**Self-balancing programmable toy robot**

**Who and why**
- Children from eight up want a robot that feels alive and that they can program. Parents want one that survives daily play.
- We are a toy maker with our own plastics moulding shop. The final line is manual, with no soldering stations. Staff change often, so a mix-up there must do no harm.

**What it does**
- A small humanoid balances on two driven wheels. Arms and head are posed by hand and stay put.
- It answers our infrared remote from any side, senses obstacles ahead, hears claps, and records and plays a voice.
- It learns a route while being pushed along the floor, in steps of 2 mm or finer.

**Targets**
- 150,000 a year. Shop price about 60 euros, so factory cost at most 14 euros.
- Fits a 230 x 160 x 90 mm box space, standing with arms hanging.
- At most 500 g with cells.
- 0.5 m/s on hard floors with fresh cells.
- Free to lean 10 degrees forward or back and recover. Switched off, it can be parked standing.
- Each hand holds 20 g in any arm pose.
- Shoulders swing full circle and lift sideways to horizontal. Elbows bend to a right angle. The head turns 40 degrees each way.

**Power**
- Four AA cells (IEC LR6, up to 14.5 x 50.5 mm), 6 V, reached only with a tool.

**Safety**
- EN 71 and IEC 62115.
- A cell put in backwards must make no contact.
- A blocked wheel must not overheat the toy.
- A fall from a table must not free the cells.

# The design

**What balancing asks of the wheels**

The hardest steady load is a 500 g robot leaning 10 degrees. I place its centre of mass about 55 mm above the axle, an estimate. That asks 0.5 x 9.81 x 0.055 x sin 10° = 0.047 N m from both wheels together. The arms ask much less: 20 g at 76 mm, plus the arm itself, is about 0.02 N m at the shoulder.

**Cells high, motors low**

The four cells weigh 92 g and can lie beside the axle or stand in the chest. Low down they would drop the centre of mass by 92 x 77 / 425 = 17 mm, and a shorter pendulum falls faster. I stand them two by two in the chest, centred 77 mm above the axle. In short bursts the motors have torque to spare for the longer lever.

The motors are brushed size 130, 20 mm across and 25 mm long. In line on the axle, two motors with their terminals and two gearboxes need 2 x (28 + 14.9) = 86 mm. Stacked one above the other and facing opposite ways, they let the walls behind the wheels stand 70 mm apart. The fists can then hang outside the wheels within the 160 mm.

**Three gear stages, no bought gearbox**

Stages of 10:34, 10:36 and 10:36 give 44:1. With 73 % efficiency, the motor's 0.0007 N m rated and 0.0036 N m stall torque become 0.0225 and 0.116 N m at each wheel. The pair gives 0.045 N m continuously and 0.23 N m briefly, against 0.047 N m at the worst lean. That is just over the continuous torque, so a 500 g robot can pass through this lean but not hold it continuously. Two stages, 12:1 in all, would stall at 0.07 N m for the pair, so that lean would take two thirds of stall.

At rated load the wheels turn 228 rpm. On a 62.5 mm fitted tyre that is 0.75 m/s.

The cost aim rules out metal gearmotors. The moulded acetal frame and lids are themselves the output shaft's bearings, and the first and second gears turn on 2 mm steel pins. First and output gears are nylon and mesh with acetal pinions. Spur gears also run backwards, which route teaching needs. A slotted disc on the first gear passes 14 x 12.96 = 181 slots per wheel turn, or 1.1 mm of floor each.

**Parking and leaning**

With the tyres at their moulded 62 mm, two ribs under the back shell touch the floor at about 11 degrees backward; fitted tyres allow slightly more lean both ways. They bear about 26 mm behind the axle and the centre of mass lies about 11 mm behind it, so the robot parks there. An acetal fin beside the right wheel touches at about 12 degrees forward. I do not count on it for parking: its toe is then 8 mm ahead of the axle and the centre of mass about 11 mm.

**Arms that hold without motors**

The brief wants poses that are set by hand and stay put, so each joint needs a hold, not a motor. The shoulder clicks past a sprung acetal leaf in 18 steps of 20 degrees. The lift joint has two O-rings and the elbow one, each 1.5 mm cord squeezed to 1.2 mm. I estimate holding torques of 0.07, 0.03 and 0.02 N m, against needs of about 0.02, 0.02 and 0.012 N m.

The lift joint stops at 7 degrees outward. Hanging straight, the fist's inner face would lie 42 mm from the centre, inside the tyre's outer face at 45.6 mm. At 7 degrees it clears the wheel by about 5 mm.

**A seam through every bore**

The body splits into front and back shells of 1.8 mm ABS. Neck, shoulder and axle bores all lie on the seam, so flanged pieces are laid in and trapped. Left and right halves would put a joint down the chest and make each shoulder a closed bore. Eight screws enter from behind.

The head is a crown and a chin with a dark band all round, broken only by the ears. The band is polycarbonate, dyed black but clear to infrared, so two receivers inside see the remote from any side. The hollow neck carries five wires, and a lug stops it at 45 degrees each way, which limits their twist. The head's weight does not turn it on this upright axis, so the friction of one O-ring is there to keep it as posed.

**Cells out of a child's reach, with a guard against reversal**

The cells sit in a tray behind a screwed door. The screw is captive and runs in a brass insert, because the door is opened often. Two hooks reach 3.3 mm under the shell to hold it in a fall. In the tray, lips stop the flat end of a reversed cell about 0.4 mm short of the plus contact.

A blocked motor draws about 1 A. Each has a resettable fuse that holds 0.35 A and trips at 0.7 A, and a 1.1 A fuse guards the supply.

**Leads that forgive a mix-up**

Soldering ends with the sub-assemblies, and the final line only plugs in. The main board's three upper sockets have two, five and three ways, so their leads cannot be swapped. Both encoder leads share one pin-out, and crossed motor leads do no electrical harm and show in the running test. The tray's lead also reaches the main board, where a plug like the switch board's would bypass the switch and the main fuse. It therefore ends in a four-way plug with only the inner ways wired. The plug's nose is 11.4 mm wide and the widest mouth on the main board 10.9 mm, so it enters only the switch board's socket. If another plug sits there, the cells stay cut off. Leads to the front shell and the tray have slack for plugging in or lifting out.

**How the pieces are made**

At 150,000 a year nearly all structure is injection moulded, with about 1 degree of draft on walls and 0.6 on ribs and bores. Shells, arms and wheels are ABS. Tyres are TPE, moulded 1 % small and stretched on. Upper arms, wheels, gears and lids serve both sides from one tool; shoulder caps and forearms need left and right ones. Battery contacts are stamped from 0.4 mm steel and nickel-plated, and their springs are coiled. Boards are FR4, populated beforehand. Motors, speaker, switches, O-rings, pins and 42 tapping screws are bought.

**Assembly and service**

Motors, gears, lids, encoders and main board form one drive module that can be tested alone. The switch board, module, arms and head go into the back shell. The upper leads are plugged in and the front shell closes it. Then the wheels go on, each with one screw under a soft plug, and the battery door comes last. Removing the eight shell screws opens the body, and two more from behind free the drive module.

**Check against the brief**

- Box space: met. 208 mm high, about 143 mm wide with arms hanging, 74 mm deep.
- Mass: first estimated at 370 g; the pieces add up to about 425 g. Within 500 g, to be weighed.
- Speed: 0.75 m/s by calculation; to be tested.
- Lean: met for clearance, about 12 degrees forward and 11 back. Recovery to be tested.
- Parking: met backward by calculation, not forward.
- 20 g in each hand: torques suffice on estimate; ring friction and the leaf's hold to be tested, new and after months under load, because both relax.
- Joint travel: met. Shoulders endless, lift to 112 degrees, elbows to 100, head 45 each way.
- Route steps: met, 1.1 mm.
- Programming by children: the encoders for route teaching are in place; the software is not shown and has to be written before release.
- Remote from any side, obstacles, claps and voice: provided for; range and sound to be tested.
- Cells: met for size, voltage and tool access. A reversed cell stops about 0.4 mm short by the sizes; to be tested with the thinnest cells, because the link at the bottom leaves little more than the outer lip there.
- Blocked wheel, table fall, EN 71 and IEC 62115: to be tested.
- Line without soldering: met.
- Harmless mix-ups: met by the sizes. The tray's plug is at least 0.5 mm too wide for every socket on the main board, the motors' included. The final test must still show that the switch turns the toy off.
- Volume: served by moulding and stamping.
- Cost: not costed. Brushed motors, moulded bearings and shared tools serve it, but parts and labour must be added up against the 14 euros before release.

Some weak spots stay open. There is no slip clutch, so a forced wheel loads the gear teeth. That they survive daily play is not shown: their strength against a child's twist at the wheel must be worked out, and a clutch added if it falls short. The fin clears the floor by little more than 2 mm, which suits hard floors but not deep carpet. Play in the shoulder can bring a hanging fist to about 3 mm from the wheel.

design.py (build123d, millimetres) builds the pieces and their assembly, and ends with product, the parts list, where each made piece names the folder of its shop programs. Its other words: bodies: what moves as one, the first standing still; joins: how the copies of a body hold; joints: a tree, each at 0 in the pose drawn; stops: copies that meet at the end of a range; couples: gears, screws, belts and cables; followers: pushed along until they touch; rolls: how it runs on the floor; springs: their two ends; cables: drawn only; order: each copy with the way it comes from, and how far; show: about six seconds of the product at work; along: threaded on before the wire is fixed; bends: pressed aside as the other moves; yearly: how many are made in a year; spec: the ratings, loads, sizes and flows of such a product; drives: what moves each axis; tools: tool points with their payload; balances: it walks, flies, swims or balances. Part 1 of 3:

FILE: design.py
"""Self-balancing programmable toy robot: two driven wheels, arms and head posed by hand, four AA cells.

The robot faces -y and its left side is +x.
"""

import math
from bisect import bisect
from functools import cache
from itertools import accumulate

from build123d import *


# ---------------------------------------------------------------- pose, degrees
SWING = {1: 40, -1: -40}  # left and right shoulder, backward from hanging
LIFT = {1: 38, -1: 19}  # upper arm, outward from hanging
BEND = {1: 79, -1: 94}  # elbow, forward from straight
WHEEL_TURN = 41

# ---------------------------------------------------------------- mouldings
DRAFT = 1  # degrees, on walls
PIN_DRAFT = 0.6  # on ribs, bosses and bores
PLAY = 0.2  # between mouldings that move on each other
FIT = 0.1  # between mouldings that locate each other
PAST = 2  # a half body runs this far past its seam before it is trimmed

SCREW = {2.2: (4.2, 1.83), 2.6: (4.9, 2.16)}  # tapping screws for plastics: head diameter and height
PILOT = {2.2: 1.8, 2.6: 2.1}
CLEAR = {2.2: 2.5, 2.6: 2.9}
BOSS = {2.2: 4.2, 2.6: 5}
WELL = {2.2: 4.8, 2.6: 5.5}  # takes the head and the driver
WELL_WALL = 1.2
WELL_FLOOR = 1.6

# ---------------------------------------------------------------- body
WALL = 1.8
LIP_H = 1.5  # the front shell's tongue
AXLE_Z = 31
TORSO = [(62, 22.8, 15.6, 23), (85, 28.5, 20, 24), (104, 32.9, 22.9, 25), (126, 35.4, 24.3, 25)]  # z, half width, to the front, to the back
TORSO_FULL = {-1: 3.6, 1: 4.2}  # 2 is an ellipse, 6 nearly square
TORSO_DOME = (126, 156, 2.7)  # from, tip, fullness
TORSO_TOP = 153
CHEST_STEP = 1.4  # the chest stands proud of the waist
CHEST_EDGE = {-1: [(16.5, 96), (20.5, 88), (24, 84.5), (31, 86)], 1: [(16.5, 84), (31, 86)]}  # its lower edge, x and z
LAP = [(44, 22.5, 32), (58, 22.5, 28), (68, 22, 24.3)]  # the panel above the drum: z, half width, to the front
LAP_FULL = 6
LAP_DOME = (64, 74, 2.4)
DRUM = {-1: [(20, 36.3, 38, 17), (24, 36.4, 41, 17), (27.5, 36.3, 41, 17.7), (29, 36.2, 39, 18), (42.7, 34.3, 34.7, 23.7), (43.5, 33.7, 34, 24)],  # x, half depth, height over the axle, z of the lower edge
        1: [(20, 36.3, 38, 17), (24, 38, 41, 17), (27.5, 38, 41, 17.7), (29, 37.2, 39, 18), (42.7, 34.5, 34.7, 23.7), (43.5, 33.8, 34, 24)]}  # a ridge beside the waist, then the fender with its bevelled lip
UNDERSIDE = {-1: [(15, 9.6), (6, 5.5)], 1: [(21, 9), (13, 5.5)]}  # y and z
BOTTOM_Z = 5
NOTCH = [(17, -36.9, 29), (20, -33.6, 23.2), (20.3, -32.8, 22.8), (28, -29.3, 13)]  # recess in the drum's lower edge, with its bevel and step: half width, y, z
SIDE_X = 35  # the wall behind each wheel
WHEEL_WELL = [(30, 32.6, 67.8), (50, 30.3, 63.4)]  # x, z of its middle, diameter; the fitted tyre runs over 1 clear of it
SHOULDER_Z = 133
ROOT_D, ROOT_X, ROOT_FLARE = 27, 35.8, 20  # the boss that each arm turns on flares into the torso
HUB_FLOAT = (0.25, 0.15)  # inside and outside its wall
COLLAR_D = 29.6
VENTS = [(8.5, 92), (15.5, 87.5)]  # sound slots in the belly: length, z
VENT_W = 1.4
SIDE_VENT = (76.5, 85, 1.6)  # slot in each side of the waist: from z, to z, width
WINDOW_Z, WINDOW_D = 141, 4.6  # obstacle sensor
BODY_SCREWS = [(21.5, 144, -6), (23, 92, -6), (28, 62.8, -6), (10, 9.2, LIP_H)]  # x, z, y where the bosses meet

# ---------------------------------------------------------------- battery bay
CELL_D, CELL_L = 14.3, 50.3  # IEC LR6 (AA), 14.5 x 50.5 at most
CELL_PITCH = 14.6
CELL_Y, TRAY_Z, TRAY_L = 1.8, 108, 56  # the cells lie in a tray that lifts out, two in each of its faces: the inner pair's axes; its middle and its inside length
TRAY_W, TRAY_WALL, TRAY_FRONT, TRAY_BACK = 29.2, 1.9, -4.8, 21
TRAY_BAR, TRAY_WEB = (1.3, 8.2, 6.4), (6.4, 3.2)  # bars in the nooks between the cells: thickness, depth of the middle one and of the side ones; their webs
LEAD_D, LEAD_CLIP, LEAD_WINDOW = 1.3, (1, 2.2, 8), (8.4, 6)
BAY_W, BAY_BOTTOM, BAY_TOP, BAY_FLOOR, BAY_WALL = 29.6, 74.5, 138.3, -5.8, 1.5  # the lead's slack lies under the tray
BAY_RIB, BAY_STUB = (13.5, 1.2), 5  # the tray stands on two ribs: x and thickness; the depth of the stubs under its end
DOOR_OUTLINE, DOOR_Y, DOOR_T, DOOR_CORNER = [(7, 64.6), (16.6, 72.6), (16.6, 141)], 24.4, 2, 2.5  # x and z
PLINTH_RIM, PLINTH_TOP = 1.6, 147  # round the door
DOOR_SCREW_Z, DOOR_CUP, DOOR_RIB = 69.2, (7.6, 2.4), (13.8, 1.2, 3.2)  # rib: x, thickness, height
DOOR_PAD = (0.5, 29)  # two pads take up the cells' play: height, spacing
HOOK_X, HOOK_W, HOOK_L, HOOK_T, HOOK_ROOT = 8, 8, 3.5, 1.6, 2.5  # they stay caught when a fall bows the door
INSERT_D, INSERT_L, KEEPER_D, KEEPER_T = 3.5, 4, 5, 0.5  # the hole that a stock M2.5 heat-set insert asks for (d + 1), and the washer that keeps the screw in the door
RAIL_GAP, RAIL_T, RAIL_REACH, RAIL_STOP = 0.5, 1.4, 1.1, 1.6  # the contacts slide in behind lips, which also keep a reversed cell off the plus dimple
STRIP_T, STRIP_R, STRIP_W = 0.4, 0.4, 9.4
DIMPLE_D, DIMPLE_H = 1.4, (0.9, 1.2)  # inner and outer row; the step makes up for the tray's draft
SPRING_D, SPRING_WIRE, SPRING_COILS, SPRING_FREE = 4.9, 0.5, 3.5, 7.2  # well inside the 7 mm minus cap of an LR6; 4 to 7 N on cells of 49.2 to 50.5
CONTACT_END = 4.4  # from a cell's axis toward the door
CROSS_FROM = 5  # the cross link's other edge, from the outer cells' axes
TAB_W, TAB_L, EYE_TAB_L, TAB_HOLE = 2.6, 2.4, 4.6, 1.2  # a link's tab, and a terminal's with its solder eye
RIBBON_W, RIBBON_T, RIBBON_TAIL = 8, 0.2, 38

# ---------------------------------------------------------------- drive module
# Its pieces are drawn with x to the robot's back, y up and z along the axle, about the axle's middle.
MODULE, BACKLASH = 0.5, 0.08
PINION_TEETH, FIRST_TEETH, SECOND_TEETH, OUTPUT_TEETH = 10, 34, 36, 36
SHIFT = 0.35  # profile shift: plus on the pinions, minus on the wheels
RATIO = FIRST_TEETH * SECOND_TEETH * OUTPUT_TEETH / PINION_TEETH**3  # 44 : 1
MOTOR_POLAR, SECOND_ANGLE = (11.2, 48), -30
MOTOR_D, MOTOR_FLATS, MOTOR_L, MOTOR_CAP, MOTOR_TABS = 20.1, 15.1, 25, 5, 3  # size 130
MOTOR_BOSS, MOTOR_BOSS_H, MOTOR_SHAFT, MOTOR_SHAFT_L, MOTOR_TAB_X = 6.1, 1.6, 2, 9, 6.6
MOTOR_RPM, MOTOR_TORQUE, MOTOR_STALL, GEARING_YIELD = 12500, 0.0007, 0.0036, 0.73
FRAME_Z, PLATE_T, FRAME_WALL = 16, 2.2, 1.5  # inner face and thickness of the side plates
GEARS_Z = FRAME_Z + PLATE_T  # the gears' heights count from here
PLATE_FRONT, PLATE_HALF, PLATE_CORNER = -11.1, 18, 10
FIRST_FACE, SECOND_FACE, OUTPUT_FACE = (0.6, 2.8), (3.3, 6.3), (6.8, 10.6)
PINION_Z, PINION_L, GEAR_ROOM, GEAR_WEB = 0.2, 4.5, 11.2, 1.6
MOTOR_KNURL = (2.12, 16, 4)  # straight knurl on the motor's shaft, under the pinion: over its crests, teeth, length
AXLE_PIN = (2, 14, -1.3)  # diameter, length, where it starts
HUB_D, DISC_KEY = 4, (6.4, 1.1)  # two of the pinion's teeth run on into this slot in the encoder disc
DISC_D, DISC_FACE, DISC_SLOTS, DISC_SLOT, DISC_HUB = 15, (7.1, 8.1), 14, (4.8, 1.45), (8, 6.6, 9.6)  # its rim runs 0.7 clear of the output gear's teeth
STUB_D, STUB_END_D, JOURNAL_D, JOURNAL_END = 3.6, 2.8, 7, 35.4
HEX_AF, HEX_END = 5.5, 41.5
LID_WALL, LID_TOP, BUSH_D = 1.2, 1.5, 10
LID_POSTS, POST_H = [(-1.5, 14.2), (23, -10)], 8
COVER_T, COVER_SCREW_Y = 1.5, 19.3
BOARD_POSTS = (13, 11)  # y and z on the cover
MOUNTS, MOUNT_X = (0, -12), 25.5  # bosses that the back shell is screwed to
FORK = (4, 5.5, 4, 3, 1.2)  # dual-channel slot sensor: width, length, height, gap, floor
ENCODER_REACH, ENCODER_SCREW_Z = 9.3, 12.5  # the beam crosses the disc about 1 inside its rim
ENCODER_BOARD, ENCODER_MIDDLE = (15.5, 9, 30), 0.75  # width, from z, to z; it is wider on the wires' side
ENCODER_WIRES = [(7, 19.5 + 2.8 * k) for k in range(4)]  # on the board: across, z; their solder joints stand clear of the lid

# ---------------------------------------------------------------- wheels and floor rest
TYRE_D, TYRE_FROM, TYRE_TO, TREADS = 62, 36, 45.6, 90
TYRE_STRETCH, TYRE_KEY = 0.99, 4  # its bore is moulded smaller than the rim and keyed to it; fitted, it is 62.5 across
RIM_D, RIM_T, BEAD_D, BEAD = 56.2, 1.6, 57.6, (42.6, 44)
FACE_D, FACE_EDGE, FACE_MIDDLE, FACE_T = 53.2, 46, 48.2, 2
WHEEL_HUB_D, WHEEL_HUB_END, HUB_PLUG = 9.6, 49.4, (45, 48.2)
SPOKES, SPOKE_FROM, SPOKE_TO = 5, 5.6, 25
SPOKE_W, SPOKE_GROOVE, SPOKE_SINK, SPOKE_RISE = (3.8, 1.5), 1.1, 0.6, 0.4
REST_X, REST_T, REST_TOE = -27, 2.4, (14.5, 2.2)
REST_END, REST_FLANGE = 11, (7, 8, 1.4)
HEEL_X, HEEL_T, HEEL = 16, 1.4, (33, 5.7, 17)  # the backward lean ends on two ribs of the back shell: y, from z, to z

# ---------------------------------------------------------------- head
HEAD_WALL = 1.8
HEAD_X, HEAD_Y = 33.2, 34.1
HEAD_FULL = (3.6, 2.8)  # in plan: front, back
BAND_Z, BAND_H, BAND_BEVEL = 181, 5.6, 0.6
HEAD_TOP = (207.9, 3.3, 2.6, 4.3)  # z; fullness at the sides, the front and the back
HEAD_BOTTOM = (152.9, 2, 1.95, 1.75)
BROW = [(4.8, 188.6), (10, 194), (18, 194.2), (23.5, 192.8), (28.7, BAND_Z + BAND_H / 2)]  # the visor's edge, x and z
JAW = [(28.7, BAND_Z - BAND_H / 2), (25, 173.4), (18, 169.8), (9, 167.7)]
VISOR_SUNK, VISOR_BACK, VISOR_FLANGE = 0.7, 3.1, 1.6
EYE_X, EYE_Z = 12.3, 182.4
EYE_RING, EYE_DASHES, EYE_LINE, EYE_BRIDGE = (6.6, 7.9, 5.4), (4.6, 3.4), 1.05, 0.9
EYE_PLATE_Y, EYE_PLATE_T, EYE_TIP, EYE_SLOPE = -28, 1.2, 4.9, 6
EAR_D, EAR_FLANGE_D, EAR_FLANGE, EAR_RIB_Y = 17.6, 21, (27, 28.2), 5
EAR = [(EAR_D / 2, 32.6), (7, 33.8), (6.5, 35.8), (5.4, 36.4), (0, 36.7)]  # radius, x
EAR_NOTCHES = 10
BUTTON = [(9.5, -11.5), (16.5, -6), (11.5, 0.5)]  # its outline, x and y
BUTTON_PROUD, BUTTON_SEAT, BUTTON_FLANGE, BUTTON_Y = 0.3, 203.6, 1.2, -5.3
STEM_W, STEM_T, BUTTON_FREE = 3, 0.8, 0.4  # it rests on the switch, with this much free lift for the head's tolerances
STOP_X, STOP_W, STOP_POST_D = 4.6, 2.4, 2.6  # its two legs land on the board beside the switch, over posts of the chin
SKIRT_D, SKIRT_Z, SKIRT_FLOOR = 30, TORSO_TOP + 0.05, 2.2
NECK_D, NECK_WALL, NECK_PILOT, NECK_FLANGE_D, NECK_FLANGE_T = 18, 1.5, 0.6, 24.4, 1.6
NECK_SCREW_X, NECK_SLOT = 5.6, (5.2, 13)  # the head lead's plug passes the slot and the neck
NECK_TURN, LUG, LUG_RIB = 45, (15, 10), (1.4, 6)  # a lug on its flange stops it: radius and half angle; the ribs it meets: thickness, from y
RING_LEAD = (0.35, 1.3)  # ramps that lead its friction ring in under the shells' top: height, length
HEAD_SCREW, HEAD_JOINT = (19, 12), 188
HEAD_PIN, PIN_POST_D, PIN_D, PIN_L = (22, -11), 3.8, 1.7, 2.5
MIC_Y, MIC_Z, MIC_D, MIC_H, MIC_SLEEVE, MIC_PORT = 13, 205, 6, 2.7, 7.4, 1.5

# ---------------------------------------------------------------- arms
CAP_X = ROOT_X + HUB_FLOAT[1]
CAP = [(-7.5, 21, 12.5), (1, 20.8, 12.3)]  # z, reach from the torso, half depth
CAP_DOME = (0, 15.8, 2.8)
CAP_FULL, CAP_WALL, CAP_WINDOW_TOP, CAP_WINDOW_R, CAP_EDGE = 5, 2, 7.5, 2.5, 1.2
LIFT_X, LIFT_Z = 14, -1.2  # the lift pin in the cap
LIFT_PIN, LIFT_KNURL, LIFT_PIN_Y = (3, 23), (3.1, 2.5), -11  # driven in from behind
LIFT_RANGE = (7, 112)  # hanging, the fist stays clear of the wheel
LIFT_RING_D, RING_CUP = 4, (9, 1)  # each friction ring is captive in a cup on the upper arm: diameter, depth
FORK_LEAD, SADDLE_X = (2.5, 15), 2.6  # ramps at the fork's mouth: length, angle; ribs that stop the cups on the pin's axis
ARM_L, ARM_T, ARM_W, ARM_WALL = 27.5, 11.6, 16.6, 1.6
BARREL_D, BARREL_FLARE, ARM_HEEL = 10.4, 6, 6.25  # the heel on its inner side is the hanging arm's stop
ARM_RIBS, RIB_T = (-8.5, -15.8), 1
EYE_RECESS, EYE_FACE = 11, -3  # the elbow end is thinner on its inner side
EYE_HUB_D, EYE_SHOULDER = 10.4, -2  # below its pivot the eye has a shoulder on each side
STOP_RIB = (7.1, 1.8, 11)  # in the forearm, under the rear shoulder: y, thickness, length
ELBOW_SOCKET, ELBOW_FLOOR = 0.8, 1.2  # the pivot post's end lies in the inner half
CORD, RING_GAP, RING_D = 1.5, 1.2, 6  # O-rings give the friction, squeezed by a fifth
FOREARM_OFFSET = 2.5  # its seam lies outward of the upper arm's middle
FOREARM = [(-40, -7.5, 8.4, 6.8), (-26, -10, 12.8, 9.4), (-12, -10.8, 13.8, 10.3), (0, -10.3, 12.8, 10.2)]  # z, front, back, half thickness
FOREARM_FULL, FOREARM_WALL = 3.4, 1.6
ELBOW_DOME = (-9, 7, 2.7)
ELBOW_RANGE, ELBOW_HEEL, FLAP = (0, 100), 3.5, (-7.3, 5.2)
WRIST_Z, THUMB_Z, KNUCKLE_Z, FIST_END = -35.5, -40, -50, -56
FIST = (-10.8, 9.8, 10)  # front, back, half thickness
FIST_FULL = 4.5
GRIP = [(2.5, -42), (4, -50), (3.2, -52.4), (0.7, -53.2), (0.7, -55), (2.5, -57.5), (-5.5, -57.5), (-3.6, -55), (-3.6, -52.5), (-4.8, -48), (-3, -42)]  # the hole through the fist and the slit at its tip, x and z
WRIST_SCREW_Z, FOREARM_PIN_Z = -37, -22
HUB_FROM, HUB_JOURNAL, HUB_TIP_D, HUB_CLICKS = 26.5, 14, 20.6, 18
CLICK_R, CLICK_DEPTH = 1.6, 0.6
CAP_HEX_AF, CAP_HEX_L = 7, 6
LEAF_L, LEAF_W, LEAF_T, LEAF_SPAN, LEAF_UNDER, LEAF_PRESS = 28, 5, 1.5, 23, 10.7, 0.45  # the hub's play takes 0.2 of the press; it holds about 0.07 N m
LEAF_SAG, LEAF_RAMP = 1.2, (7, 3.8)  # a cradle in the back shell lies this far under it, and the front shell's ramp picks up its tip: from y, depth

# ---------------------------------------------------------------- boards and what hangs on them
BOARD_T = 1
MAIN_Y = -11.2  # the main board's back
MAIN_OUTLINE = [(25.5, 13), (25.5, 59.5), (12, 59.5), (8, 64), (8, 108), (12, 112.5), (21, 112.5), (21, 124)]  # x and z
MAIN_PADS = (17, 116)  # it is pinched here between the shells
SOCKET_Z, TOP_SOCKET_Z = 55.8, 117.5
SOCKET_SIZES = {"top": (2, 4.5, 6), "side": (2, 4.8, 7.6), "supply": (2.5, 5.75, 7)}  # JST PH, PH and XH: pitch, thickness, length
REAR_SOCKETS = {"left encoder": (19, 4), "right motor": (9, 2), "left motor": (-9, 2), "right encoder": (-19, 4)}  # x, ways
SOCKET_TURN = {"right encoder": 180}  # both encoders then have one pin-out, and either serves on either side
TOP_SOCKETS = {"speaker": (-11, 2), "head": (-1, 5), "chest": (10, 3)}  # each has its own number of ways, so that their leads cannot be swapped
SPEAKER_D, SPEAKER_H, SPEAKER_RIM, SPEAKER_Y, SPEAKER_Z = 28, 5, 1.1, -17.7, 98
SPEAKER_SCREW, SPEAKER_SCREW_L, SPEAKER_WASHER = (16, 30), 5, (6.5, 0.6)  # radius and angle; the heads' flanges clamp its rim
SPEAKER_PADS, MIC_PITCH, MIC_LIP = (1.35, 8.9, -3.9), 2.2, 0.5
HOLDER_Y, HOLDER_T, HOLDER_SCREW_X, HOLDER_NOSE = -16.2, 1.1, 8.5, -21.4
CHEST_BOARD, CHEST_WIRES, LAMP_PITCH = (25, 13), [(2, -5.1), (4.8, -5.1)], 2.54
SWITCH_Y, SWITCH_Z, SWITCH_H, SWITCH_TRAVEL, SWITCH_PITCH = 23.7, 43, 8, 4, 4.7
SWITCH_OUTLINE, SWITCH_SCREW = [(8.3, 38.5), (8.3, 41.8), (15.5, 41.8), (15.5, 56.5)], (12, 45.5)  # x and z
CELL_SOCKET_Z, SWITCH_WIRE_X = 52.6, 12.3  # the tray's lead plugs in here; the switched plus and the return leave on either side, outside the motors' wires
HEAD_BOARD_Z, HEAD_BOARD_SCREW = 177.5, (12.5, -1)
HEAD_BOARD = [(17, -23.8), (23, -19.5), (23, -15), (17, -15), (17, 4), (13, 9)]
NECK_SOCKET, MIC_SOCKET = (0, 3.5), (9, 5.5)  # under the head board, and on it
TACT_H, TACT_TRAVEL = 5, 0.8  # it makes at 0.5, and its soft plunger takes the rest
BOARD_HOLE, PLUG_H = 2.4, 2
CORE_D, BUNDLE_R = 0.8, 0.72  # signal wires, and the ring that five of them form in the neck


# ================================================================ shapes that many pieces share
def slope(degrees):
    return math.tan(math.radians(degrees))


def polar(radius, degrees):
    return radius * math.cos(math.radians(degrees)), radius * math.sin(math.radians(degrees))


def blend(rows, z):
    """The sizes at height z on the smooth curve through rows of (z, sizes)."""
    z = min(max(z, rows[0][0]), rows[-1][0])
    weights = [math.prod((z - other[0]) / (row[0] - other[0]) for other in rows if other is not row) for row in rows]
    return [sum(w * row[k] for w, row in zip(weights, rows)) for k in range(1, len(rows[0]))]


def dome(z, start, tip, full, inset=0):
    """How much of its size a body keeps at z, where it closes from start to tip."""
    t = (z - start) / (tip - inset * math.copysign(1, tip - start) - start)
    return (1 - min(max(t, 0), 1) ** full) ** (1 / full)


def stations(size, z0, z1, count):
    """Heights at even steps along a body's flank."""
    fine = [z0 + (z1 - z0) * (1 - math.cos(math.pi * k / 600)) / 2 for k in range(601)]
    rows = [size(z) for z in fine]
    run = [0, *accumulate(math.hypot(b - a, max(abs(q - p) for p, q in zip(u, v))) for a, b, u, v in zip(fine, fine[1:], rows, rows[1:]))]
    return [z0, *(fine[bisect(run, run[-1] * k / count)] for k in range(1, count)), z1]


def squircle(degrees, full):
    """A point of the unit outline between a circle (2) and a square."""
    c, s = polar(1, degrees)
    r = (abs(c) ** full + abs(s) ** full) ** (-1 / full)
    return r * c, r * s


def half_loft(size, z0, z1, full, across, out, past=PAST, count=14):
    """Half a body, drafted from its seam; size(z) gives its two edges along across and its depth along out."""
    sections = []
    for z in stations(size, z0, z1, count):
        a, b, deep = size(z)
        points = []
        for u, v in (squircle(180 * k / 16, full) for k in range(17)):
            rise = v * (deep + past) - past
            points.append(Vector(across) * ((a + b) / 2 + u * ((b - a) / 2 - rise * slope(DRAFT))) + Vector(out) * rise + Vector(0, 0, z))
        sections.append(Wire([Edge.make_spline(points, parameters=list(range(17))), Edge.make_line(points[-1], points[0])]))
    return Solid.make_loft(sections)


def full_loft(size, z0, z1, full, count=14, seam=90):
    """A whole body; size(z) gives x0, x1, y0, y1, and full the fullness at -y and +y."""
    sections = []
    for z in stations(size, z0, z1, count):
        x0, x1, y0, y1 = size(z)
        unit = [squircle(a, full[math.sin(math.radians(a)) > 0]) for a in (seam + 360 * k / 32 for k in range(32))]
        points = [((x0 + x1 + u * (x1 - x0)) / 2, (y0 + y1 + v * (y1 - y0)) / 2, z) for u, v in unit]
        sections.append(Wire([Edge.make_spline(points, periodic=True, parameters=list(range(33)))]))
    return Solid.make_loft(sections)


def rod(start, end, d, draft=0):
    """A boss, pin or hole: d across at start, widening toward end by draft (narrowing, if it is negative)."""
    way = Vector(end) - Vector(start)
    if draft:
        return Solid.make_cone(d / 2, d / 2 + way.length * slope(draft), way.length, Plane(start, z_dir=way))
    return Solid.make_cylinder(d / 2, way.length, Plane(start, z_dir=way))


def block(xs, ys, zs):
    """A box between two values on each axis."""
    return Solid.make_box(*(abs(b - a) for a, b in (xs, ys, zs)), Plane((min(xs), min(ys), min(zs))))


def pad(start, end, wide, high, draft=PIN_DRAFT, corner=0):
    """A rib, pad or pocket along an axis: wide x high at start (x before y before z), widening toward end by draft."""
    way = Vector(end) - Vector(start)
    plane = Plane(end, x_dir=(0, 1, 0) if abs(way.X) > 1e-6 else (1, 0, 0), z_dir=-way)
    more = way.length * slope(draft)
    with BuildPart() as solid:
        with BuildSketch(plane):
            if corner:
                RectangleRounded(wide + 2 * more, high + 2 * more, corner + more)
            else:
                Rectangle(wide + 2 * more, high + 2 * more)
        extrude(amount=way.length, taper=draft)
    return solid.part


def both_sides(half):
    """An outline that is symmetric about its second axis, from its right half."""
    return [*half, *((-u, v) for u, v in half[::-1] if u)]


def prism(plane, points, amount, taper=0, corner=0):
    """An outline drawn out along its plane's normal."""
    with BuildPart() as solid:
        with BuildSketch(plane) as outline:
            with BuildLine():
                Polyline(*points, close=True)
            make_face()
            if corner:
                fillet(outline.vertices(), corner)
        extrude(amount=amount, dir=plane.z_dir, taper=taper)
    return solid.part


def along(at, way, distance):
    return Vector(at) + Vector(way) * distance


def boss(at, way, length, screw):
    """A screw boss whose end lies at that point; it widens along way to its root."""
    return rod(at, along(at, way, length), BOSS[screw], PIN_DRAFT)


def pilot(at, way, depth, screw):
    """The cored hole in a boss, with its lead-in."""
    with BuildPart() as hole:
        add(rod(along(at, way, -0.1), along(at, way, depth), PILOT[screw], -PIN_DRAFT))
        add(rod(along(at, way, 0.3), along(at, way, -0.15), PILOT[screw] - 0.1, 35))
    return hole.part


def tower(at, way, length, screw):
    """The hollow post that a sunk screw lies in; its foot meets the boss at that point."""
    return rod(at, along(at, way, length), WELL[screw] + 2 * WELL_WALL, PIN_DRAFT)


def well(at, way, length, screw):
    """The bore of such a post and the hole in its floor."""
    with BuildPart() as hole:
        add(rod(along(at, way, WELL_FLOOR), along(at, way, length), WELL[screw], PIN_DRAFT))
        add(rod(along(at, way, -0.1), along(at, way, WELL_FLOOR + 0.1), CLEAR[screw]))
    return hole.part


def sector(r0, r1, half_angle, z0, z1):
    """Part of a ring about z, on the +x side."""
    with BuildPart() as solid:
        with BuildSketch(Plane.XZ.rotated((0, 0, -half_angle))):
            with Locations((r0, z0)):
                Rectangle(r1 - r0, z1 - z0, align=Align.MIN)
        revolve(axis=Axis.Z, revolution_arc=2 * half_angle)
    return solid.part


def turned(points, corner=0):
    """An outline of (radius, z) turned about z."""
    with BuildPart() as solid:
        with BuildSketch(Plane.XZ) as outline:
            with BuildLine():
                Polyline(*points, close=True)
            make_face()
            if corner:
                fillet([v for v in outline.vertices() if v.X > 0.01], corner)
        revolve(axis=Axis.Z)
    return solid.part


def hexagon(start, end, flats, draft=0):
    """A hexagon of that width at start, which narrows toward end by draft."""
    way = Vector(end) - Vector(start)
    with BuildPart() as solid:
        with BuildSketch(Plane(start, x_dir=(0, 1, 0) if abs(way.X) > 1e-6 else (1, 0, 0), z_dir=way)):
            RegularPolygon(flats / 2, 6, major_radius=False)
        extrude(amount=way.length, taper=draft)
    return solid.part


def within(solids, skin):
    """Bosses and ribs, cut off where they enter the wall."""
    return [piece for solid in solids for piece in solid.intersect(skin).solids()]


X, Y, Z = Vector(1, 0, 0), Vector(0, 1, 0), Vector(0, 0, 1)
HANDS = (1, -1)


# ================================================================ skins; side is -1 for the front half and 1 for the back, hand is 1 for the left and -1 for the right
def seam_plane(side, y=0):
    """A plane at the seam with x across and z up, whose normal points into that half."""
    return Plane((0, side * y, 0), x_dir=(-side, 0, 0), z_dir=(0, side, 0))


def drum_section(side, x, deep, high, edge_z, inset, past):
    deep, high, edge_z = deep - inset, high - inset, edge_z + inset * 0.75
    first, last = -math.asin(past / deep), math.acos((edge_z - AXLE_Z) / deep)
    turns = [first + (last - first) * k / 10 for k in range(11)]
    arc = [(x, side * deep * math.sin(t), AXLE_Z + (high + (deep - high) * min(t / (math.pi / 2), 1) ** 4) * math.cos(t)) for t in turns]
    under = [arc[-1], *((x, side * (y - inset * 0.3), z + inset) for y, z in UNDERSIDE[side]), (x, -side * past, BOTTOM_Z + inset - past * 0.05), arc[0]]
    return Wire([Edge.make_spline(arc, parameters=list(range(11))), *(Edge.make_line(a, b) for a, b in zip(under, under[1:]))])


def wheel_well(side, hand):
    (x0, z0, d0), (x1, z1, d1) = WHEEL_WELL
    cone = Solid.make_cone(d0 / 2, d1 / 2, math.hypot(x1 - x0, z1 - z0), Plane((hand * x0, 0, z0), x_dir=(0, -side, 0), z_dir=(hand * (x1 - x0), 0, z1 - z0)))
    return cone.split(Plane((hand * SIDE_X, 0, 0), z_dir=(hand, -side * slope(PIN_DRAFT), 0)))


def trimmed(solid, side, axis, at, draft=DRAFT):
    """The solid up to a face at that distance along axis, which leans in from the seam by draft."""
    return solid.split(Plane(Vector(axis) * at, z_dir=-Vector(axis) - Vector(0, side * slope(draft), 0)))


DOOR_TOP = DOOR_OUTLINE[-1][1]


def door_slab(y0, y1, more=0, draft=0, top=DOOR_TOP):
    """The battery door's outline, that much larger at y0 and widening toward y1 by draft."""
    with BuildPart() as slab:
        with BuildSketch(Plane.XZ.offset(-y1)) as outline:
            with BuildLine():
                Polyline(*both_sides([*DOOR_OUTLINE[:-1], (DOOR_OUTLINE[-1][0], top)]), close=True)
            make_face()
            fillet(outline.vertices(), DOOR_CORNER)
            if grown := more + abs(y1 - y0) * slope(draft):
                offset(amount=grown)
        extrude(amount=abs(y1 - y0), dir=Y * math.copysign(1, y0 - y1), taper=draft)
    return slab.part


@cache
def body_skin(side, inset=0):
    """Chest, waist, lap, drum and fenders as one solid, or the room that lies inset inside them."""
    past, across, out = PAST + inset / 2, (1, 0, 0), (0, side, 0)

    def torso(z, step=0):
        wide, front, back = blend(TORSO, z)
        grow = step * max(TORSO_DOME[0] - z, 0) / (TORSO_DOME[0] - TORSO[1][0]) - inset
        keep = dome(z, *TORSO_DOME, inset)
        return -(wide + grow) * keep, (wide + grow) * keep, ((back if side > 0 else front) + grow) * keep

    def lap(z):
        wide, front = blend(LAP, z)
        keep = dome(z, *LAP_DOME, inset)
        return inset - wide, wide - inset, (front - inset) * keep

    top = TORSO_TOP - inset
    half = [(x - 0.6 * inset * (k > 1), *rest) for k, (x, *rest) in enumerate(DRUM[side])]
    rows = [(-x, *rest) for x, *rest in half[::-1]] + half
    drum = Solid.make_loft([drum_section(side, *row, inset, past + 0.2) for row in rows], ruled=True)
    with BuildPart() as skin:
        if inset:
            add(trimmed(trimmed(drum, side, (1, 0, 0), SIDE_X - inset, PIN_DRAFT), side, (-1, 0, 0), SIDE_X - inset, PIN_DRAFT))
            add(trimmed(half_loft(torso, TORSO[0][0] - 2, top + 1, TORSO_FULL[side], across, out, past, 22), side, (0, 0, 1), top))
        else:
            add(drum)
            add([wheel_well(side, hand) for hand in (1, -1)], mode=Mode.SUBTRACT)
            add(half_loft(torso, TORSO[0][0] - 2, TORSO[2][0], TORSO_FULL[side], across, out, past, 6))
            chest = half_loft(lambda z: torso(z, CHEST_STEP), TORSO[1][0] - 4, top + 1, TORSO_FULL[side], across, out, past + 0.1, 18)
            edge = CHEST_EDGE[side]
            above = prism(seam_plane(side, -5), both_sides([*edge, (50, edge[-1][1]), (50, 2 * top)]), 40, DRAFT)
            add(trimmed(chest, side, (0, 0, 1), top) & above)
        add(trimmed(rod((0, 0, top - 8), (0, 0, top + 1), COLLAR_D - 2 * inset), side, (0, 0, 1), top))
        for hand in (1, -1):
            root = rod((hand * (ROOT_X + 1), 0, SHOULDER_Z), (hand * (ROOT_X - 12), 0, SHOULDER_Z), ROOT_D - 2 * (inset + slope(ROOT_FLARE)), ROOT_FLARE)
            add(trimmed(root, side, (hand, 0, 0), ROOT_X - inset, PIN_DRAFT))
        if side < 0:
            add(half_loft(lap, LAP[0][0], LAP_DOME[1] - inset - 0.6, LAP_FULL, across, out, past - 0.2, 12))
            levels = [(w + inset * 1.3, y + inset * 1.15, z + inset * 0.4) for w, y, z in NOTCH]
            add(Solid.make_loft([Wire.make_polygon([(w, y, z), (-w, y, z), (-w - 1.5, y - 10, z), (w + 1.5, y - 10, z)]) for w, y, z in levels], ruled=True), mode=Mode.SUBTRACT)
        else:
            add(door_slab(DOOR_Y + DOOR_T - 2 * inset, DOOR_Y - 12, PLINTH_RIM - inset, 3, PLINTH_TOP - PLINTH_RIM))
    return skin.part


@cache
def head_skin(inset=0):
    def size(z):
        tip, *fulls = HEAD_TOP if z > BAND_Z else HEAD_BOTTOM
        side, front, back = (dome(z, BAND_Z, tip, full, inset) for full in fulls)
        return (inset - HEAD_X) * side, (HEAD_X - inset) * side, (inset - HEAD_Y) * front, (HEAD_Y - inset) * back

    return full_loft(size, HEAD_BOTTOM[0] + inset + 1.2, HEAD_TOP[0] - inset - 0.02, HEAD_FULL, 26)


@cache
def cap_skin(inset=0):
    def size(z):
        reach, deep = blend(CAP, z)
        keep = dome(z, *CAP_DOME, inset)
        return -8, 2 + (reach - inset - 2) * keep, (inset - deep) * keep ** 0.6, (deep - inset) * keep ** 0.6

    whole = full_loft(size, CAP[0][0] - inset, CAP_DOME[1] - inset - 0.02, (CAP_FULL, CAP_FULL), 14, 180)
    with BuildPart() as skin:
        add(whole.split(Plane((inset, 0, 0), z_dir=(1, 0, -slope(PIN_DRAFT) * bool(inset)))))
        if not inset:
            fillet(skin.faces().sort_by(Axis.Z)[0].edges().filter_by(GeomType.BSPLINE), CAP_EDGE)
    return skin.part


@cache
def forearm_skin(side, inset=0):
    """Half a left forearm with its half of the fist; side is 1 for the outer half and -1 for the inner."""
    past, across, out = PAST / 2 + inset / 4, (0, 1, 0), (side, 0, 0)

    def sleeve(z):
        front, back, thick = blend(FOREARM, z)
        keep, middle = dome(z, *ELBOW_DOME, inset), (front + back) / 2
        half = ((back - front) / 2 - inset) * keep
        return middle - half, middle + half, (thick - inset) * keep ** 0.4

    def hand(z0, z1, less, tip_full):
        front, back, thick = FIST

        def size(z):
            keep = dome(z, z0 - 6, z0, 3, inset) * dome(z, z1 + 9, z1, tip_full, inset)
            half, middle = ((back - front) / 2 - less - inset) * keep ** 0.35, (front + back) / 2
            return middle - half, middle + half, (thick - less - inset) * keep

        return half_loft(size, z1 + inset + 0.03, z0 - inset - 0.15, FIST_FULL, across, out, past + 0.1 + less / 4, 14)

    with BuildPart() as skin:
        add(half_loft(sleeve, WRIST_Z - 5, ELBOW_DOME[1] - inset - 0.1, FOREARM_FULL, across, out, past, 16))
        if side > 0 and not inset:
            add(hand(WRIST_Z, KNUCKLE_Z - 2, 0, 7))
            add(hand(WRIST_Z - 3, FIST_END, 0.5, 2.8))
        elif not inset:
            add(hand(WRIST_Z, KNUCKLE_Z + 1, 0.5, 7))
            add(hand(THUMB_Z, FIST_END, 0, 2.8))
        else:
            add(hand(WRIST_Z, FIST_END, 0.3, 2.8))
    return skin.part


# ================================================================ drive module
def centres(teeth):
    return MODULE * (teeth + PINION_TEETH) / 2


def tip_radius(teeth):
    return MODULE * (teeth / 2 + (0.85 + SHIFT if teeth == PINION_TEETH else 1 - SHIFT))


def between(a, to_a, b, to_b):
    """The point at those distances from a and b, to the right of the line from a to b."""
    gap = math.dist(a, b)
    turn = math.atan2(b[1] - a[1], b[0] - a[0]) - math.acos((to_a**2 + gap**2 - to_b**2) / (2 * to_a * gap))
    return a[0] + to_a * math.cos(turn), a[1] + to_a * math.sin(turn)


def meshed(at, teeth, mate_at, mate_teeth, mate_turn):
    """The angle at which a gear's teeth lie in its mate's gaps."""
    line = math.degrees(math.atan2(at[1] - mate_at[1], at[0] - mate_at[0]))
    return line + 180 + 180 / teeth - (mate_turn - line) * mate_teeth / teeth


MOTOR_AT = polar(*MOTOR_POLAR)
SECOND_AT = polar(centres(OUTPUT_TEETH), SECOND_ANGLE)
FIRST_AT = between(SECOND_AT, centres(SECOND_TEETH), MOTOR_AT, centres(FIRST_TEETH))
SECOND_TURN = meshed(SECOND_AT, PINION_TEETH, (0, 0), OUTPUT_TEETH, WHEEL_TURN)
FIRST_TURN = meshed(FIRST_AT, PINION_TEETH, SECOND_AT, SECOND_TEETH, SECOND_TURN)
PINION_TURN = meshed(MOTOR_AT, PINION_TEETH, FIRST_AT, FIRST_TEETH, FIRST_TURN)
FRAME_FRONT, FRAME_FLOOR = MOTOR_AT[0] - MOTOR_D / 2, MOTOR_AT[0] + MOTOR_D / 2
FRAME_BACK = FRAME_FLOOR + FRAME_WALL
FRAME_HALF = MOTOR_AT[1] + MOTOR_FLATS / 2 + 0.05
ENCODER_X = FIRST_AT[0] + ENCODER_REACH
FORK_Z = GEARS_Z + sum(DISC_FACE) / 2
FLIP = Rot(180, 0, 0)  # the right-hand train is the left one, turned over


def teeth_outline(teeth):
    """Involute teeth of 20 degrees; the first lies on +x."""
    shift = SHIFT if teeth == PINION_TEETH else -SHIFT
    pitch, angle = MODULE * teeth / 2, math.radians(20)
    base, root, tip = pitch * math.cos(angle), pitch - MODULE * (1.25 - shift), tip_radius(teeth)
    thick = MODULE * (math.pi / 2 + 2 * shift * math.tan(angle)) - BACKLASH / 2

    def half(r):
        roll = math.acos(min(base / r, 1))
        return math.degrees(thick / 2 / pitch + math.tan(angle) - angle - math.tan(roll) + roll)

    flank = (base, (base + tip) / 2, tip)
    with BuildSketch() as outline:
        with BuildLine():
            for k in range(teeth):
                turn = 360 * k / teeth
                rising, falling = ([polar(r, turn + way * half(r)) for r in flank] for way in (-1, 1))
                ThreePointArc(*rising)
                Line(rising[2], falling[2])
                ThreePointArc(*falling[::-1])
                Polyline(falling[0], polar(root, turn + half(base)), polar(root, turn + 360 / teeth - half(base)), polar(base, turn + 360 / teeth - half(base)))
        make_face()
    return outline.sketch


def toothed(teeth, z0, z1):
    with BuildPart() as solid:
        extrude(Pos(0, 0, z0) * teeth_outline(teeth), amount=z1 - z0, dir=Z)
    return solid.part


def web_recess(teeth, face, hub_d):
    """Cores a gear wheel out to an even web."""
    rim = tip_radius(teeth) - 2.5
    return turned([(hub_d / 2, face[0] - 0.1), (rim, face[0] - 0.1), (rim - 0.1, face[1] - GEAR_WEB), (hub_d / 2 + 0.1, face[1] - GEAR_WEB)])


def make_pinion():
    with BuildPart() as pinion:
        add(toothed(PINION_TEETH, 0, PINION_L))
        Hole((MOTOR_SHAFT - 0.04) / 2)  # pressed on the motor's shaft
        add(rod((0, 0, 0.2), (0, 0, -0.1), MOTOR_SHAFT - 0.04, 40), mode=Mode.SUBTRACT)
    return pinion.part


def make_first_gear():
    with BuildPart() as gear:
        add(toothed(FIRST_TEETH, *FIRST_FACE))
        add(toothed(PINION_TEETH, FIRST_FACE[1], DISC_HUB[1]))
        add(toothed(PINION_TEETH, *DISC_HUB[1:]) & block((-HUB_D, HUB_D), (-DISC_KEY[1] / 2, DISC_KEY[1] / 2), DISC_HUB[1:]))
        add(rod((0, 0, GEAR_ROOM - PLAY), (0, 0, DISC_HUB[1]), HUB_D - FIT, PIN_DRAFT))
        Hole((AXLE_PIN[0] + FIT) / 2)
        add(rod((0, 0, DISC_HUB[1] - 1), (0, 0, GEAR_ROOM), AXLE_PIN[0] + FIT, PIN_DRAFT), mode=Mode.SUBTRACT)
    return gear.part


def make_second_gear():
    with BuildPart() as gear:
        add(toothed(SECOND_TEETH, *SECOND_FACE))
        add(toothed(PINION_TEETH, SECOND_FACE[1], OUTPUT_FACE[1] + FIT))
        add(rod((0, 0, OUTPUT_FACE[1]), (0, 0, GEAR_ROOM - PLAY), HUB_D - PLAY))
        add(web_recess(SECOND_TEETH, SECOND_FACE, HUB_D + 1), mode=Mode.SUBTRACT)
        Hole((AXLE_PIN[0] + FIT) / 2)
    return gear.part


def make_output_gear():
    journal_end, hex_end = JOURNAL_END - GEARS_Z, HEX_END - GEARS_Z
    with BuildPart() as gear:
        add(toothed(OUTPUT_TEETH, *OUTPUT_FACE))
        add(web_recess(OUTPUT_TEETH, OUTPUT_FACE, STUB_D), mode=Mode.SUBTRACT)
        add(rod((0, 0, FIT), (0, 0, OUTPUT_FACE[1] - 1), STUB_D, PIN_DRAFT))
        add(rod((0, 0, PLAY - PLATE_T), (0, 0, 1), STUB_END_D))
        add(rod((0, 0, OUTPUT_FACE[1]), (0, 0, GEAR_ROOM - PLAY), JOURNAL_D + 2))  # thrust collar
        add(rod((0, 0, journal_end), (0, 0, OUTPUT_FACE[1]), JOURNAL_D - 0.14, PIN_DRAFT))
        add(hexagon((0, 0, journal_end), (0, 0, hex_end), HEX_AF, PIN_DRAFT))  # drives the wheel
        chamfer(gear.faces().sort_by(Axis.Z)[-1].edges() + gear.faces().sort_by(Axis.Z)[0].edges(), 0.3)
        add(pilot((0, 0, hex_end), -Z, hex_end - OUTPUT_FACE[1], 2.2), mode=Mode.SUBTRACT)
    return gear.part


def make_encoder_disc():
    with BuildPart() as disc:
        with BuildSketch(Plane.XY.offset(DISC_FACE[0])):
            Circle(DISC_D / 2)
            with PolarLocations(DISC_D / 2, DISC_SLOTS, 180 / DISC_SLOTS):
                SlotOverall(*DISC_SLOT, mode=Mode.SUBTRACT)
        extrude(amount=DISC_FACE[1] - DISC_FACE[0])
        add(rod((0, 0, GEAR_ROOM - PLAY), (0, 0, DISC_HUB[1]), DISC_HUB[0] - 0.1, PIN_DRAFT))
        with BuildSketch(Plane.XY.offset(DISC_HUB[1])):
            Circle((HUB_D + FIT) / 2)
            Rectangle(*DISC_KEY)
        extrude(amount=GEAR_ROOM - DISC_HUB[1], mode=Mode.SUBTRACT)
    return disc.part


def frame_room(way):
    """The room between the side plates, drafted from the mouth of the motors' bay to the front (-1) or to the back (1)."""
    return pad((FRAME_FRONT, 0, 0), (FRAME_FRONT + way * 40, 0, 0), 60, 2 * (FRAME_Z + MOTOR_D * slope(PIN_DRAFT)))


def plate_openings():
    """The bore of the output gear's stub, the slot that the motor's boss drops into, and the seats of the gears' pins."""
    with BuildPart() as openings:
        with BuildSketch(Plane.XY.offset(FRAME_Z - 0.5)):
            Circle((STUB_END_D + 0.15) / 2)
            with Locations((MOTOR_AT[0] - 15, MOTOR_AT[1])):
                SlotCenterToCenter(30, MOTOR_BOSS + FIT)
        extrude(amount=PLATE_T + 0.5)
        add([rod((*at, GEARS_Z + AXLE_PIN[2]), (*at, GEARS_Z + SECOND_FACE[0]), AXLE_PIN[0] + 0.02) for at in (FIRST_AT, SECOND_AT)])
    return openings.part


def make_drive_frame():
    middle, tail = (PLATE_FRONT + ENCODER_X - FIT) / 2, FRAME_Z - MOTOR_L - FIT
    with BuildPart() as side:  # one side plate, with what carries its gears and its lid
        with BuildSketch(Plane.XY.offset(FRAME_Z - 1)):
            with Locations((middle, 0)):
                RectangleRounded(2 * (middle - PLATE_FRONT), 2 * PLATE_HALF, PLATE_CORNER)
            with Locations((PLATE_FRONT, 0)):
                RectangleRounded(20, 2 * PLATE_HALF, 4, align=(Align.MIN, Align.CENTER))
        extrude(amount=PLATE_T + 1)
        add([frame_room(-1), frame_room(1)], mode=Mode.SUBTRACT)
        for at, face in ((FIRST_AT, FIRST_FACE), (SECOND_AT, SECOND_FACE)):
            add(rod((*at, GEARS_Z + face[0] - FIT), (*at, GEARS_Z), HUB_D + 0.4, DRAFT))
        for at in LID_POSTS:
            add(boss((*at, GEARS_Z + POST_H), -Z, POST_H, 2.2))
            add(pilot((*at, GEARS_Z + POST_H), -Z, POST_H, 2.2), mode=Mode.SUBTRACT)
    with BuildPart() as frame:
        add(pad((FRAME_BACK, 0, 0), (FRAME_FRONT, 0, 0), 2 * (FRAME_HALF + FRAME_WALL) - 0.4, 2 * FRAME_Z + 2))
        add(pad((FRAME_FLOOR, 0, 0), (FRAME_FRONT - 1, 0, 0), 2 * FRAME_HALF, 2 * FRAME_Z), mode=Mode.SUBTRACT)
        add(pad((FRAME_FRONT + 2, 0, 0), (FRAME_FLOOR, 0, 0), 1.05, 2 * FRAME_Z + 0.5))  # rib between the motors
        for turn in (Rot(), FLIP):
            add(turn * side.part)
            add(turn * plate_openings(), mode=Mode.SUBTRACT)
            for y in (MOTOR_AT[1] - 5.8, MOTOR_AT[1] + 5.8):  # stops behind the motor's end cap
                add(turn * pad((MOTOR_AT[0] - 4, y, tail - 0.65), (FRAME_FLOOR, y, tail - 0.65), 4.2, 1))
            add(turn * pad((FRAME_FLOOR - 0.1, MOTOR_AT[1], tail - 4), (FRAME_BACK + 1, MOTOR_AT[1], tail - 4), 6.6, 4.4, corner=1), mode=Mode.SUBTRACT)  # the leads' way
            add(turn * rod((FRAME_FRONT + 9, COVER_SCREW_Y, 0), (FRAME_FRONT, COVER_SCREW_Y, 0), BOSS[2.2] + 0.3, PIN_DRAFT))
            add(turn * pilot((FRAME_FRONT, COVER_SCREW_Y, 0), X, 7.5, 2.2), mode=Mode.SUBTRACT)
            at = (ENCODER_X, FIRST_AT[1], ENCODER_SCREW_Z)
            add(turn * boss(at, -X, ENCODER_X - FRAME_BACK, 2.2))
            add(turn * pilot(at, -X, ENCODER_X - FRAME_BACK, 2.2), mode=Mode.SUBTRACT)
        for y in MOUNTS:
            add(boss((MOUNT_X, y, 0), -X, MOUNT_X - FRAME_BACK, 2.2))
            add(pilot((MOUNT_X, y, 0), -X, MOUNT_X - FRAME_BACK, 2.2), mode=Mode.SUBTRACT)
    return frame.part


def make_drive_cover():
    face = FRAME_FRONT - COVER_T
    posts = [(MAIN_Y, y * BOARD_POSTS[0], z * BOARD_POSTS[1]) for y in HANDS for z in HANDS]
    with BuildPart() as cover:
        with BuildSketch(Plane.YZ.offset(face)):
            RectangleRounded(2 * (FRAME_HALF + FRAME_WALL), 2 * FRAME_Z, 2)
            SlotCenterToCenter(2 * COVER_SCREW_Y, 6)
            with GridLocations(2 * COVER_SCREW_Y, 0, 2, 1):
                Circle(CLEAR[2.2] / 2, mode=Mode.SUBTRACT)
            with GridLocations(2 * MOTOR_AT[1] - 4, 11, 2, 2):  # air for the motors
                RectangleRounded(6, 6, 1, mode=Mode.SUBTRACT)
        extrude(amount=COVER_T)
        for y in (-BOARD_POSTS[0], 0, BOARD_POSTS[0]):
            add(pad((face - 2.5, y, 0), (face, y, 0), RIB_T, 2 * BOARD_POSTS[1]))
        for z in (-BOARD_POSTS[1], 0, BOARD_POSTS[1]):
            add(pad((face - 2.5, 0, z), (face, 0, z), 2 * BOARD_POSTS[0], RIB_T))
        add([boss(at, X, face - MAIN_Y, 2.2) for at in posts])
        add([pilot(at, X, face - MAIN_Y, 2.2) for at in posts], mode=Mode.SUBTRACT)
    return cover.part

def lid_room(more=0):
    """The wells of the gears and the sockets of the posts, or their walls, that much larger."""
    top = GEAR_ROOM + more * LID_TOP / LID_WALL
    gears = [((0, 0), OUTPUT_TEETH), (SECOND_AT, SECOND_TEETH), (FIRST_AT, FIRST_TEETH), (MOTOR_AT, PINION_TEETH)]
    with BuildPart() as room:
        add([rod((*at, top), (*at, 0), 2 * (tip_radius(teeth) + 0.35 + more), PIN_DRAFT) for at, teeth in gears])
        add([rod((*at, top - GEAR_ROOM + POST_H), (*at, 0), BOSS[2.2] + FIT + 2 * more + more / 2, PIN_DRAFT) for at in LID_POSTS])
    return room.part


def lid_window():
    """The slot sensor reaches in here, and its board shuts the opening."""
    return pad((ENCODER_X, FIRST_AT[1], GEAR_ROOM - FIT), (ENCODER_X, FIRST_AT[1], -1), 4, FORK[0] + 2.8)


def make_gearbox_lid():
    top, pin_end = GEAR_ROOM + LID_TOP, AXLE_PIN[2] + AXLE_PIN[1] + FIT
    with BuildPart() as lid:
        add(lid_room(LID_WALL))
        add(rod((0, 0, SIDE_X + PLAY - GEARS_Z), (0, 0, top), BUSH_D - 0.1, PIN_DRAFT))  # bush, which lies in the shells' side walls
        add([rod((*at, pin_end + 1), (*at, top), HUB_D + 0.4, 5) for at in (FIRST_AT, SECOND_AT)])
        add(lid_room(), mode=Mode.SUBTRACT)
        add(lid_window(), mode=Mode.SUBTRACT)
        add(pad((ENCODER_X + 2 - PLAY, FIRST_AT[1], -1), (ENCODER_X + 2 - PLAY, FIRST_AT[1], top + 1), 3.8, ENCODER_BOARD[0]), mode=Mode.SUBTRACT)  # flat for that board
        add(rod((0, 0, SIDE_X + 1 - GEARS_Z), (0, 0, GEAR_ROOM - 1), JOURNAL_D, PIN_DRAFT), mode=Mode.SUBTRACT)
        for at in (FIRST_AT, SECOND_AT):
            add(rod((*at, pin_end), (*at, GEAR_ROOM - 1), AXLE_PIN[0] + 0.02), mode=Mode.SUBTRACT)
            add(rod((*at, GEAR_ROOM + 0.3), (*at, GEAR_ROOM - 0.1), AXLE_PIN[0] + 0.02, 40), mode=Mode.SUBTRACT)
        with Locations(*LID_POSTS):
            Hole(CLEAR[2.2] / 2)
    return lid.part


# ================================================================ wheels, about z; z counts from the robot's middle
def face_arc(r0, r1, rise=0):
    """Three points of the wheel's domed face, lifted by rise."""
    radius = (FACE_D**2 / 4 + (FACE_MIDDLE - FACE_EDGE) ** 2) / (2 * (FACE_MIDDLE - FACE_EDGE))
    return [(r, FACE_MIDDLE + rise - radius + math.sqrt(radius**2 - r**2)) for r in (r0, (r0 + r1) / 2, r1)]


def face_layer(low, high):
    """The layer between two heights over that face."""
    under, over = (face_arc(WHEEL_HUB_D / 2 - 1, FACE_D / 2 + 1, rise) for rise in (low, high))
    with BuildPart() as layer:
        with BuildSketch(Plane.XZ):
            with BuildLine():
                for arc in (under, over):
                    ThreePointArc(*arc)
                for k in (0, 2):
                    Line(under[k], over[k])
            make_face()
        revolve(axis=Axis.Z)
    return Rot(0, 0, 180 / SPOKES) * layer.part


def spokes(more):
    with BuildPart() as solid:
        with BuildSketch(Plane.XY.offset(BEAD[1])) as outline:
            with PolarLocations(0, SPOKES):
                Polygon(*[(r, way * (w / 2 + more)) for r, w, way in ((SPOKE_FROM + 1.2 - more, SPOKE_W[0], -1), (SPOKE_TO - 1.2 + more, SPOKE_W[1], -1), (SPOKE_TO - 1.2 + more, SPOKE_W[1], 1), (SPOKE_FROM + 1.2 - more, SPOKE_W[0], 1))], align=None)
            fillet(outline.vertices(), 0.6 + more)
        extrude(amount=WHEEL_HUB_END - BEAD[1])
    return solid.part


def tyre_keys(less=0):
    """Notches in the rim's bead, and the lugs in the tyre's groove that lie in them."""
    with BuildPart() as keys:
        with BuildSketch(Plane.XY.offset(BEAD[0])):
            with PolarLocations(RIM_D / 2 - 0.3, SPOKES, 180 / SPOKES):
                Rectangle(1.6, TYRE_KEY - less, align=(Align.MIN, Align.CENTER))
        extrude(amount=BEAD[1] - BEAD[0])
    return keys.solids()


def make_wheel():
    rim, bead, hub, inner = RIM_D / 2, BEAD_D / 2, WHEEL_HUB_D / 2, RIM_D / 2 - RIM_T
    outside, inside = face_arc(FACE_D / 2, hub), face_arc(hub - 0.3, inner - 1.5, -FACE_T)
    with BuildPart() as wheel:
        with BuildSketch(Plane.XZ):
            with BuildLine():
                Polyline(inside[2], (inner - 1.45, BEAD[0] + PLAY), (inner - 0.1, BEAD[0] + PLAY), (inner + 0.02, TYRE_FROM), (rim - 0.1, TYRE_FROM), (rim, BEAD[0]), (bead, BEAD[0]), (bead, BEAD[1] - 0.4), (bead - 0.4, BEAD[1]), (FACE_D / 2, BEAD[1]), outside[0])
                ThreePointArc(*outside)
                Polyline(outside[2], (hub - 0.05, WHEEL_HUB_END - 0.6), (hub - 0.7, WHEEL_HUB_END), (0, WHEEL_HUB_END), (0, JOURNAL_END + PLAY), (hub - 0.45, JOURNAL_END + PLAY), inside[0])
                ThreePointArc(*inside)
            make_face()
        revolve(axis=Axis.Z)
        add(tyre_keys(), mode=Mode.SUBTRACT)
        add(spokes(SPOKE_GROOVE) & face_layer(-SPOKE_SINK, 1), mode=Mode.SUBTRACT)
        add(spokes(0) & face_layer(-SPOKE_SINK - 0.3, SPOKE_RISE))
        add(hexagon((0, 0, JOURNAL_END), (0, 0, HEX_END), HEX_AF + 0.06, PIN_DRAFT), mode=Mode.SUBTRACT)
        add(well((0, 0, HEX_END), Z, 10, 2.2), mode=Mode.SUBTRACT)
        add(rod((0, 0, WHEEL_HUB_END - 0.4), (0, 0, WHEEL_HUB_END + 0.1), WELL[2.2], 45), mode=Mode.SUBTRACT)
    return wheel.part


def make_hub_plug():
    """Hides the wheel's screw. It is soft and 5 % oversize, and can be picked out."""
    low, top = HUB_PLUG
    r0, r1 = (WELL[2.2] / 2 + 0.12 + (z - HEX_END - WELL_FLOOR) * slope(PIN_DRAFT) for z in HUB_PLUG)
    return turned([(0, top), (r1, top), (r0, low + 0.3), (r0 - 0.3, low), (r0 - 1.1, low), (r0 - 1.15, top - 1.2), (0, top - 1.2)])


def make_tyre():
    r, seat, bead = TYRE_D / 2, RIM_D / 2 * TYRE_STRETCH, BEAD_D / 2 * TYRE_STRETCH
    with BuildPart() as tyre:
        with BuildSketch(Plane.XZ) as section:
            with BuildLine():
                Polyline((seat, TYRE_FROM), (r - 0.1, TYRE_FROM), (r, TYRE_FROM + 0.8), (r, TYRE_TO), (FACE_D / 2 + FIT, TYRE_TO), (FACE_D / 2 + FIT, BEAD[1]), (bead, BEAD[1]), (bead, BEAD[0]), (seat, BEAD[0]), close=True)
            make_face()
            fillet(section.vertices().group_by(Axis.Y)[-1].sort_by(Axis.X)[-1], 1.6)
        revolve(axis=Axis.Z)
        add(tyre_keys(FIT))
        with BuildSketch(Plane.XY.offset(TYRE_FROM + 0.8)):
            with PolarLocations(r + 0.2, TREADS):
                Circle(0.5)
        extrude(amount=TYRE_TO - TYRE_FROM, mode=Mode.SUBTRACT)
    return tyre.part


def make_floor_rest():
    """A fin beside the right wheel, trapped in a slot of both shells. It clears the floor to a forward lean of 10 degrees."""
    (toe, low), (wide, long, thick) = REST_TOE, REST_FLANGE
    with BuildPart() as rest:
        with BuildSketch(Plane.YZ) as outline:
            with BuildLine():
                Polyline((-toe, low), (2.5 - toe, low), (-long / 2 - 1, low + 1), (REST_END, low + 1), (REST_END, BOTTOM_Z + 4.2), (0, BOTTOM_Z + 4.2), (-toe, BOTTOM_Z + 6), close=True)
            make_face()
            fillet(outline.vertices(), 0.8)
        extrude(amount=REST_T / 2, both=True)
        for z in (BOTTOM_Z - thick / 2, BOTTOM_Z + WALL + 0.4 + thick / 2):  # flanges outside and inside the shells
            with Locations((0, 0, z)):
                Box(wide, long, thick)
    return rest.part


# ================================================================ body shells
LEAF_X, LEAF_Z = HUB_FROM + FIT + LEAF_W / 2, SHOULDER_Z - LEAF_UNDER - LEAF_T / 2
BAY_FRONT, BAY_Z, BAY_H = BAY_FLOOR - BAY_WALL, (BAY_BOTTOM + BAY_TOP) / 2, BAY_TOP - BAY_BOTTOM


def half_space(side, start=0):
    return block((-70, 70), (side * start, side * 70), (-20, 230))


@cache
def body_clip(side):
    """Bosses and ribs end on this, in the wall."""
    return body_skin(side, 0.5).fuse(half_space(-side, 0.3))


def seam_openings(side):
    """What the two shells share across their seam: the bores of neck, shoulders and axle, and the slot for the floor rest."""
    bore, roof, (rise, run) = NECK_D / 2 + PLAY, TORSO_TOP - WALL, RING_LEAD
    cuts = [turned([(0, roof - 0.4), (bore + rise + 0.4, roof - 0.4), (bore, roof + rise), (bore, TORSO_TOP + 1), (0, TORSO_TOP + 1)])]
    cuts.append(prism(Plane.YZ.offset(-NECK_FLANGE_D / 2), [(LIP_H - 2 * run, roof - rise), (LIP_H + 2 * run, roof - rise), (LIP_H, roof + rise)], NECK_FLANGE_D))
    cuts.append(pad((REST_X, side * ((REST_END if side > 0 else REST_TOE[0]) + FIT), 7), (REST_X, -side * 3, 7), REST_T + FIT, 12))
    for hand in HANDS:
        cuts.append(rod((hand * (ROOT_X - 3), 0, SHOULDER_Z), (hand * (ROOT_X + 1), 0, SHOULDER_Z), HUB_JOURNAL + 2 * PLAY))
        cuts.append(rod((hand * (SIDE_X - 3), 0, AXLE_Z), (hand * (SIDE_X + 1), 0, AXLE_Z), BUSH_D + FIT))
        if side < 0:
            low, high, wide = SIDE_VENT
            cuts.append(block((hand * 20, hand * 34), (-wide, 3), (low, high)))
    return cuts
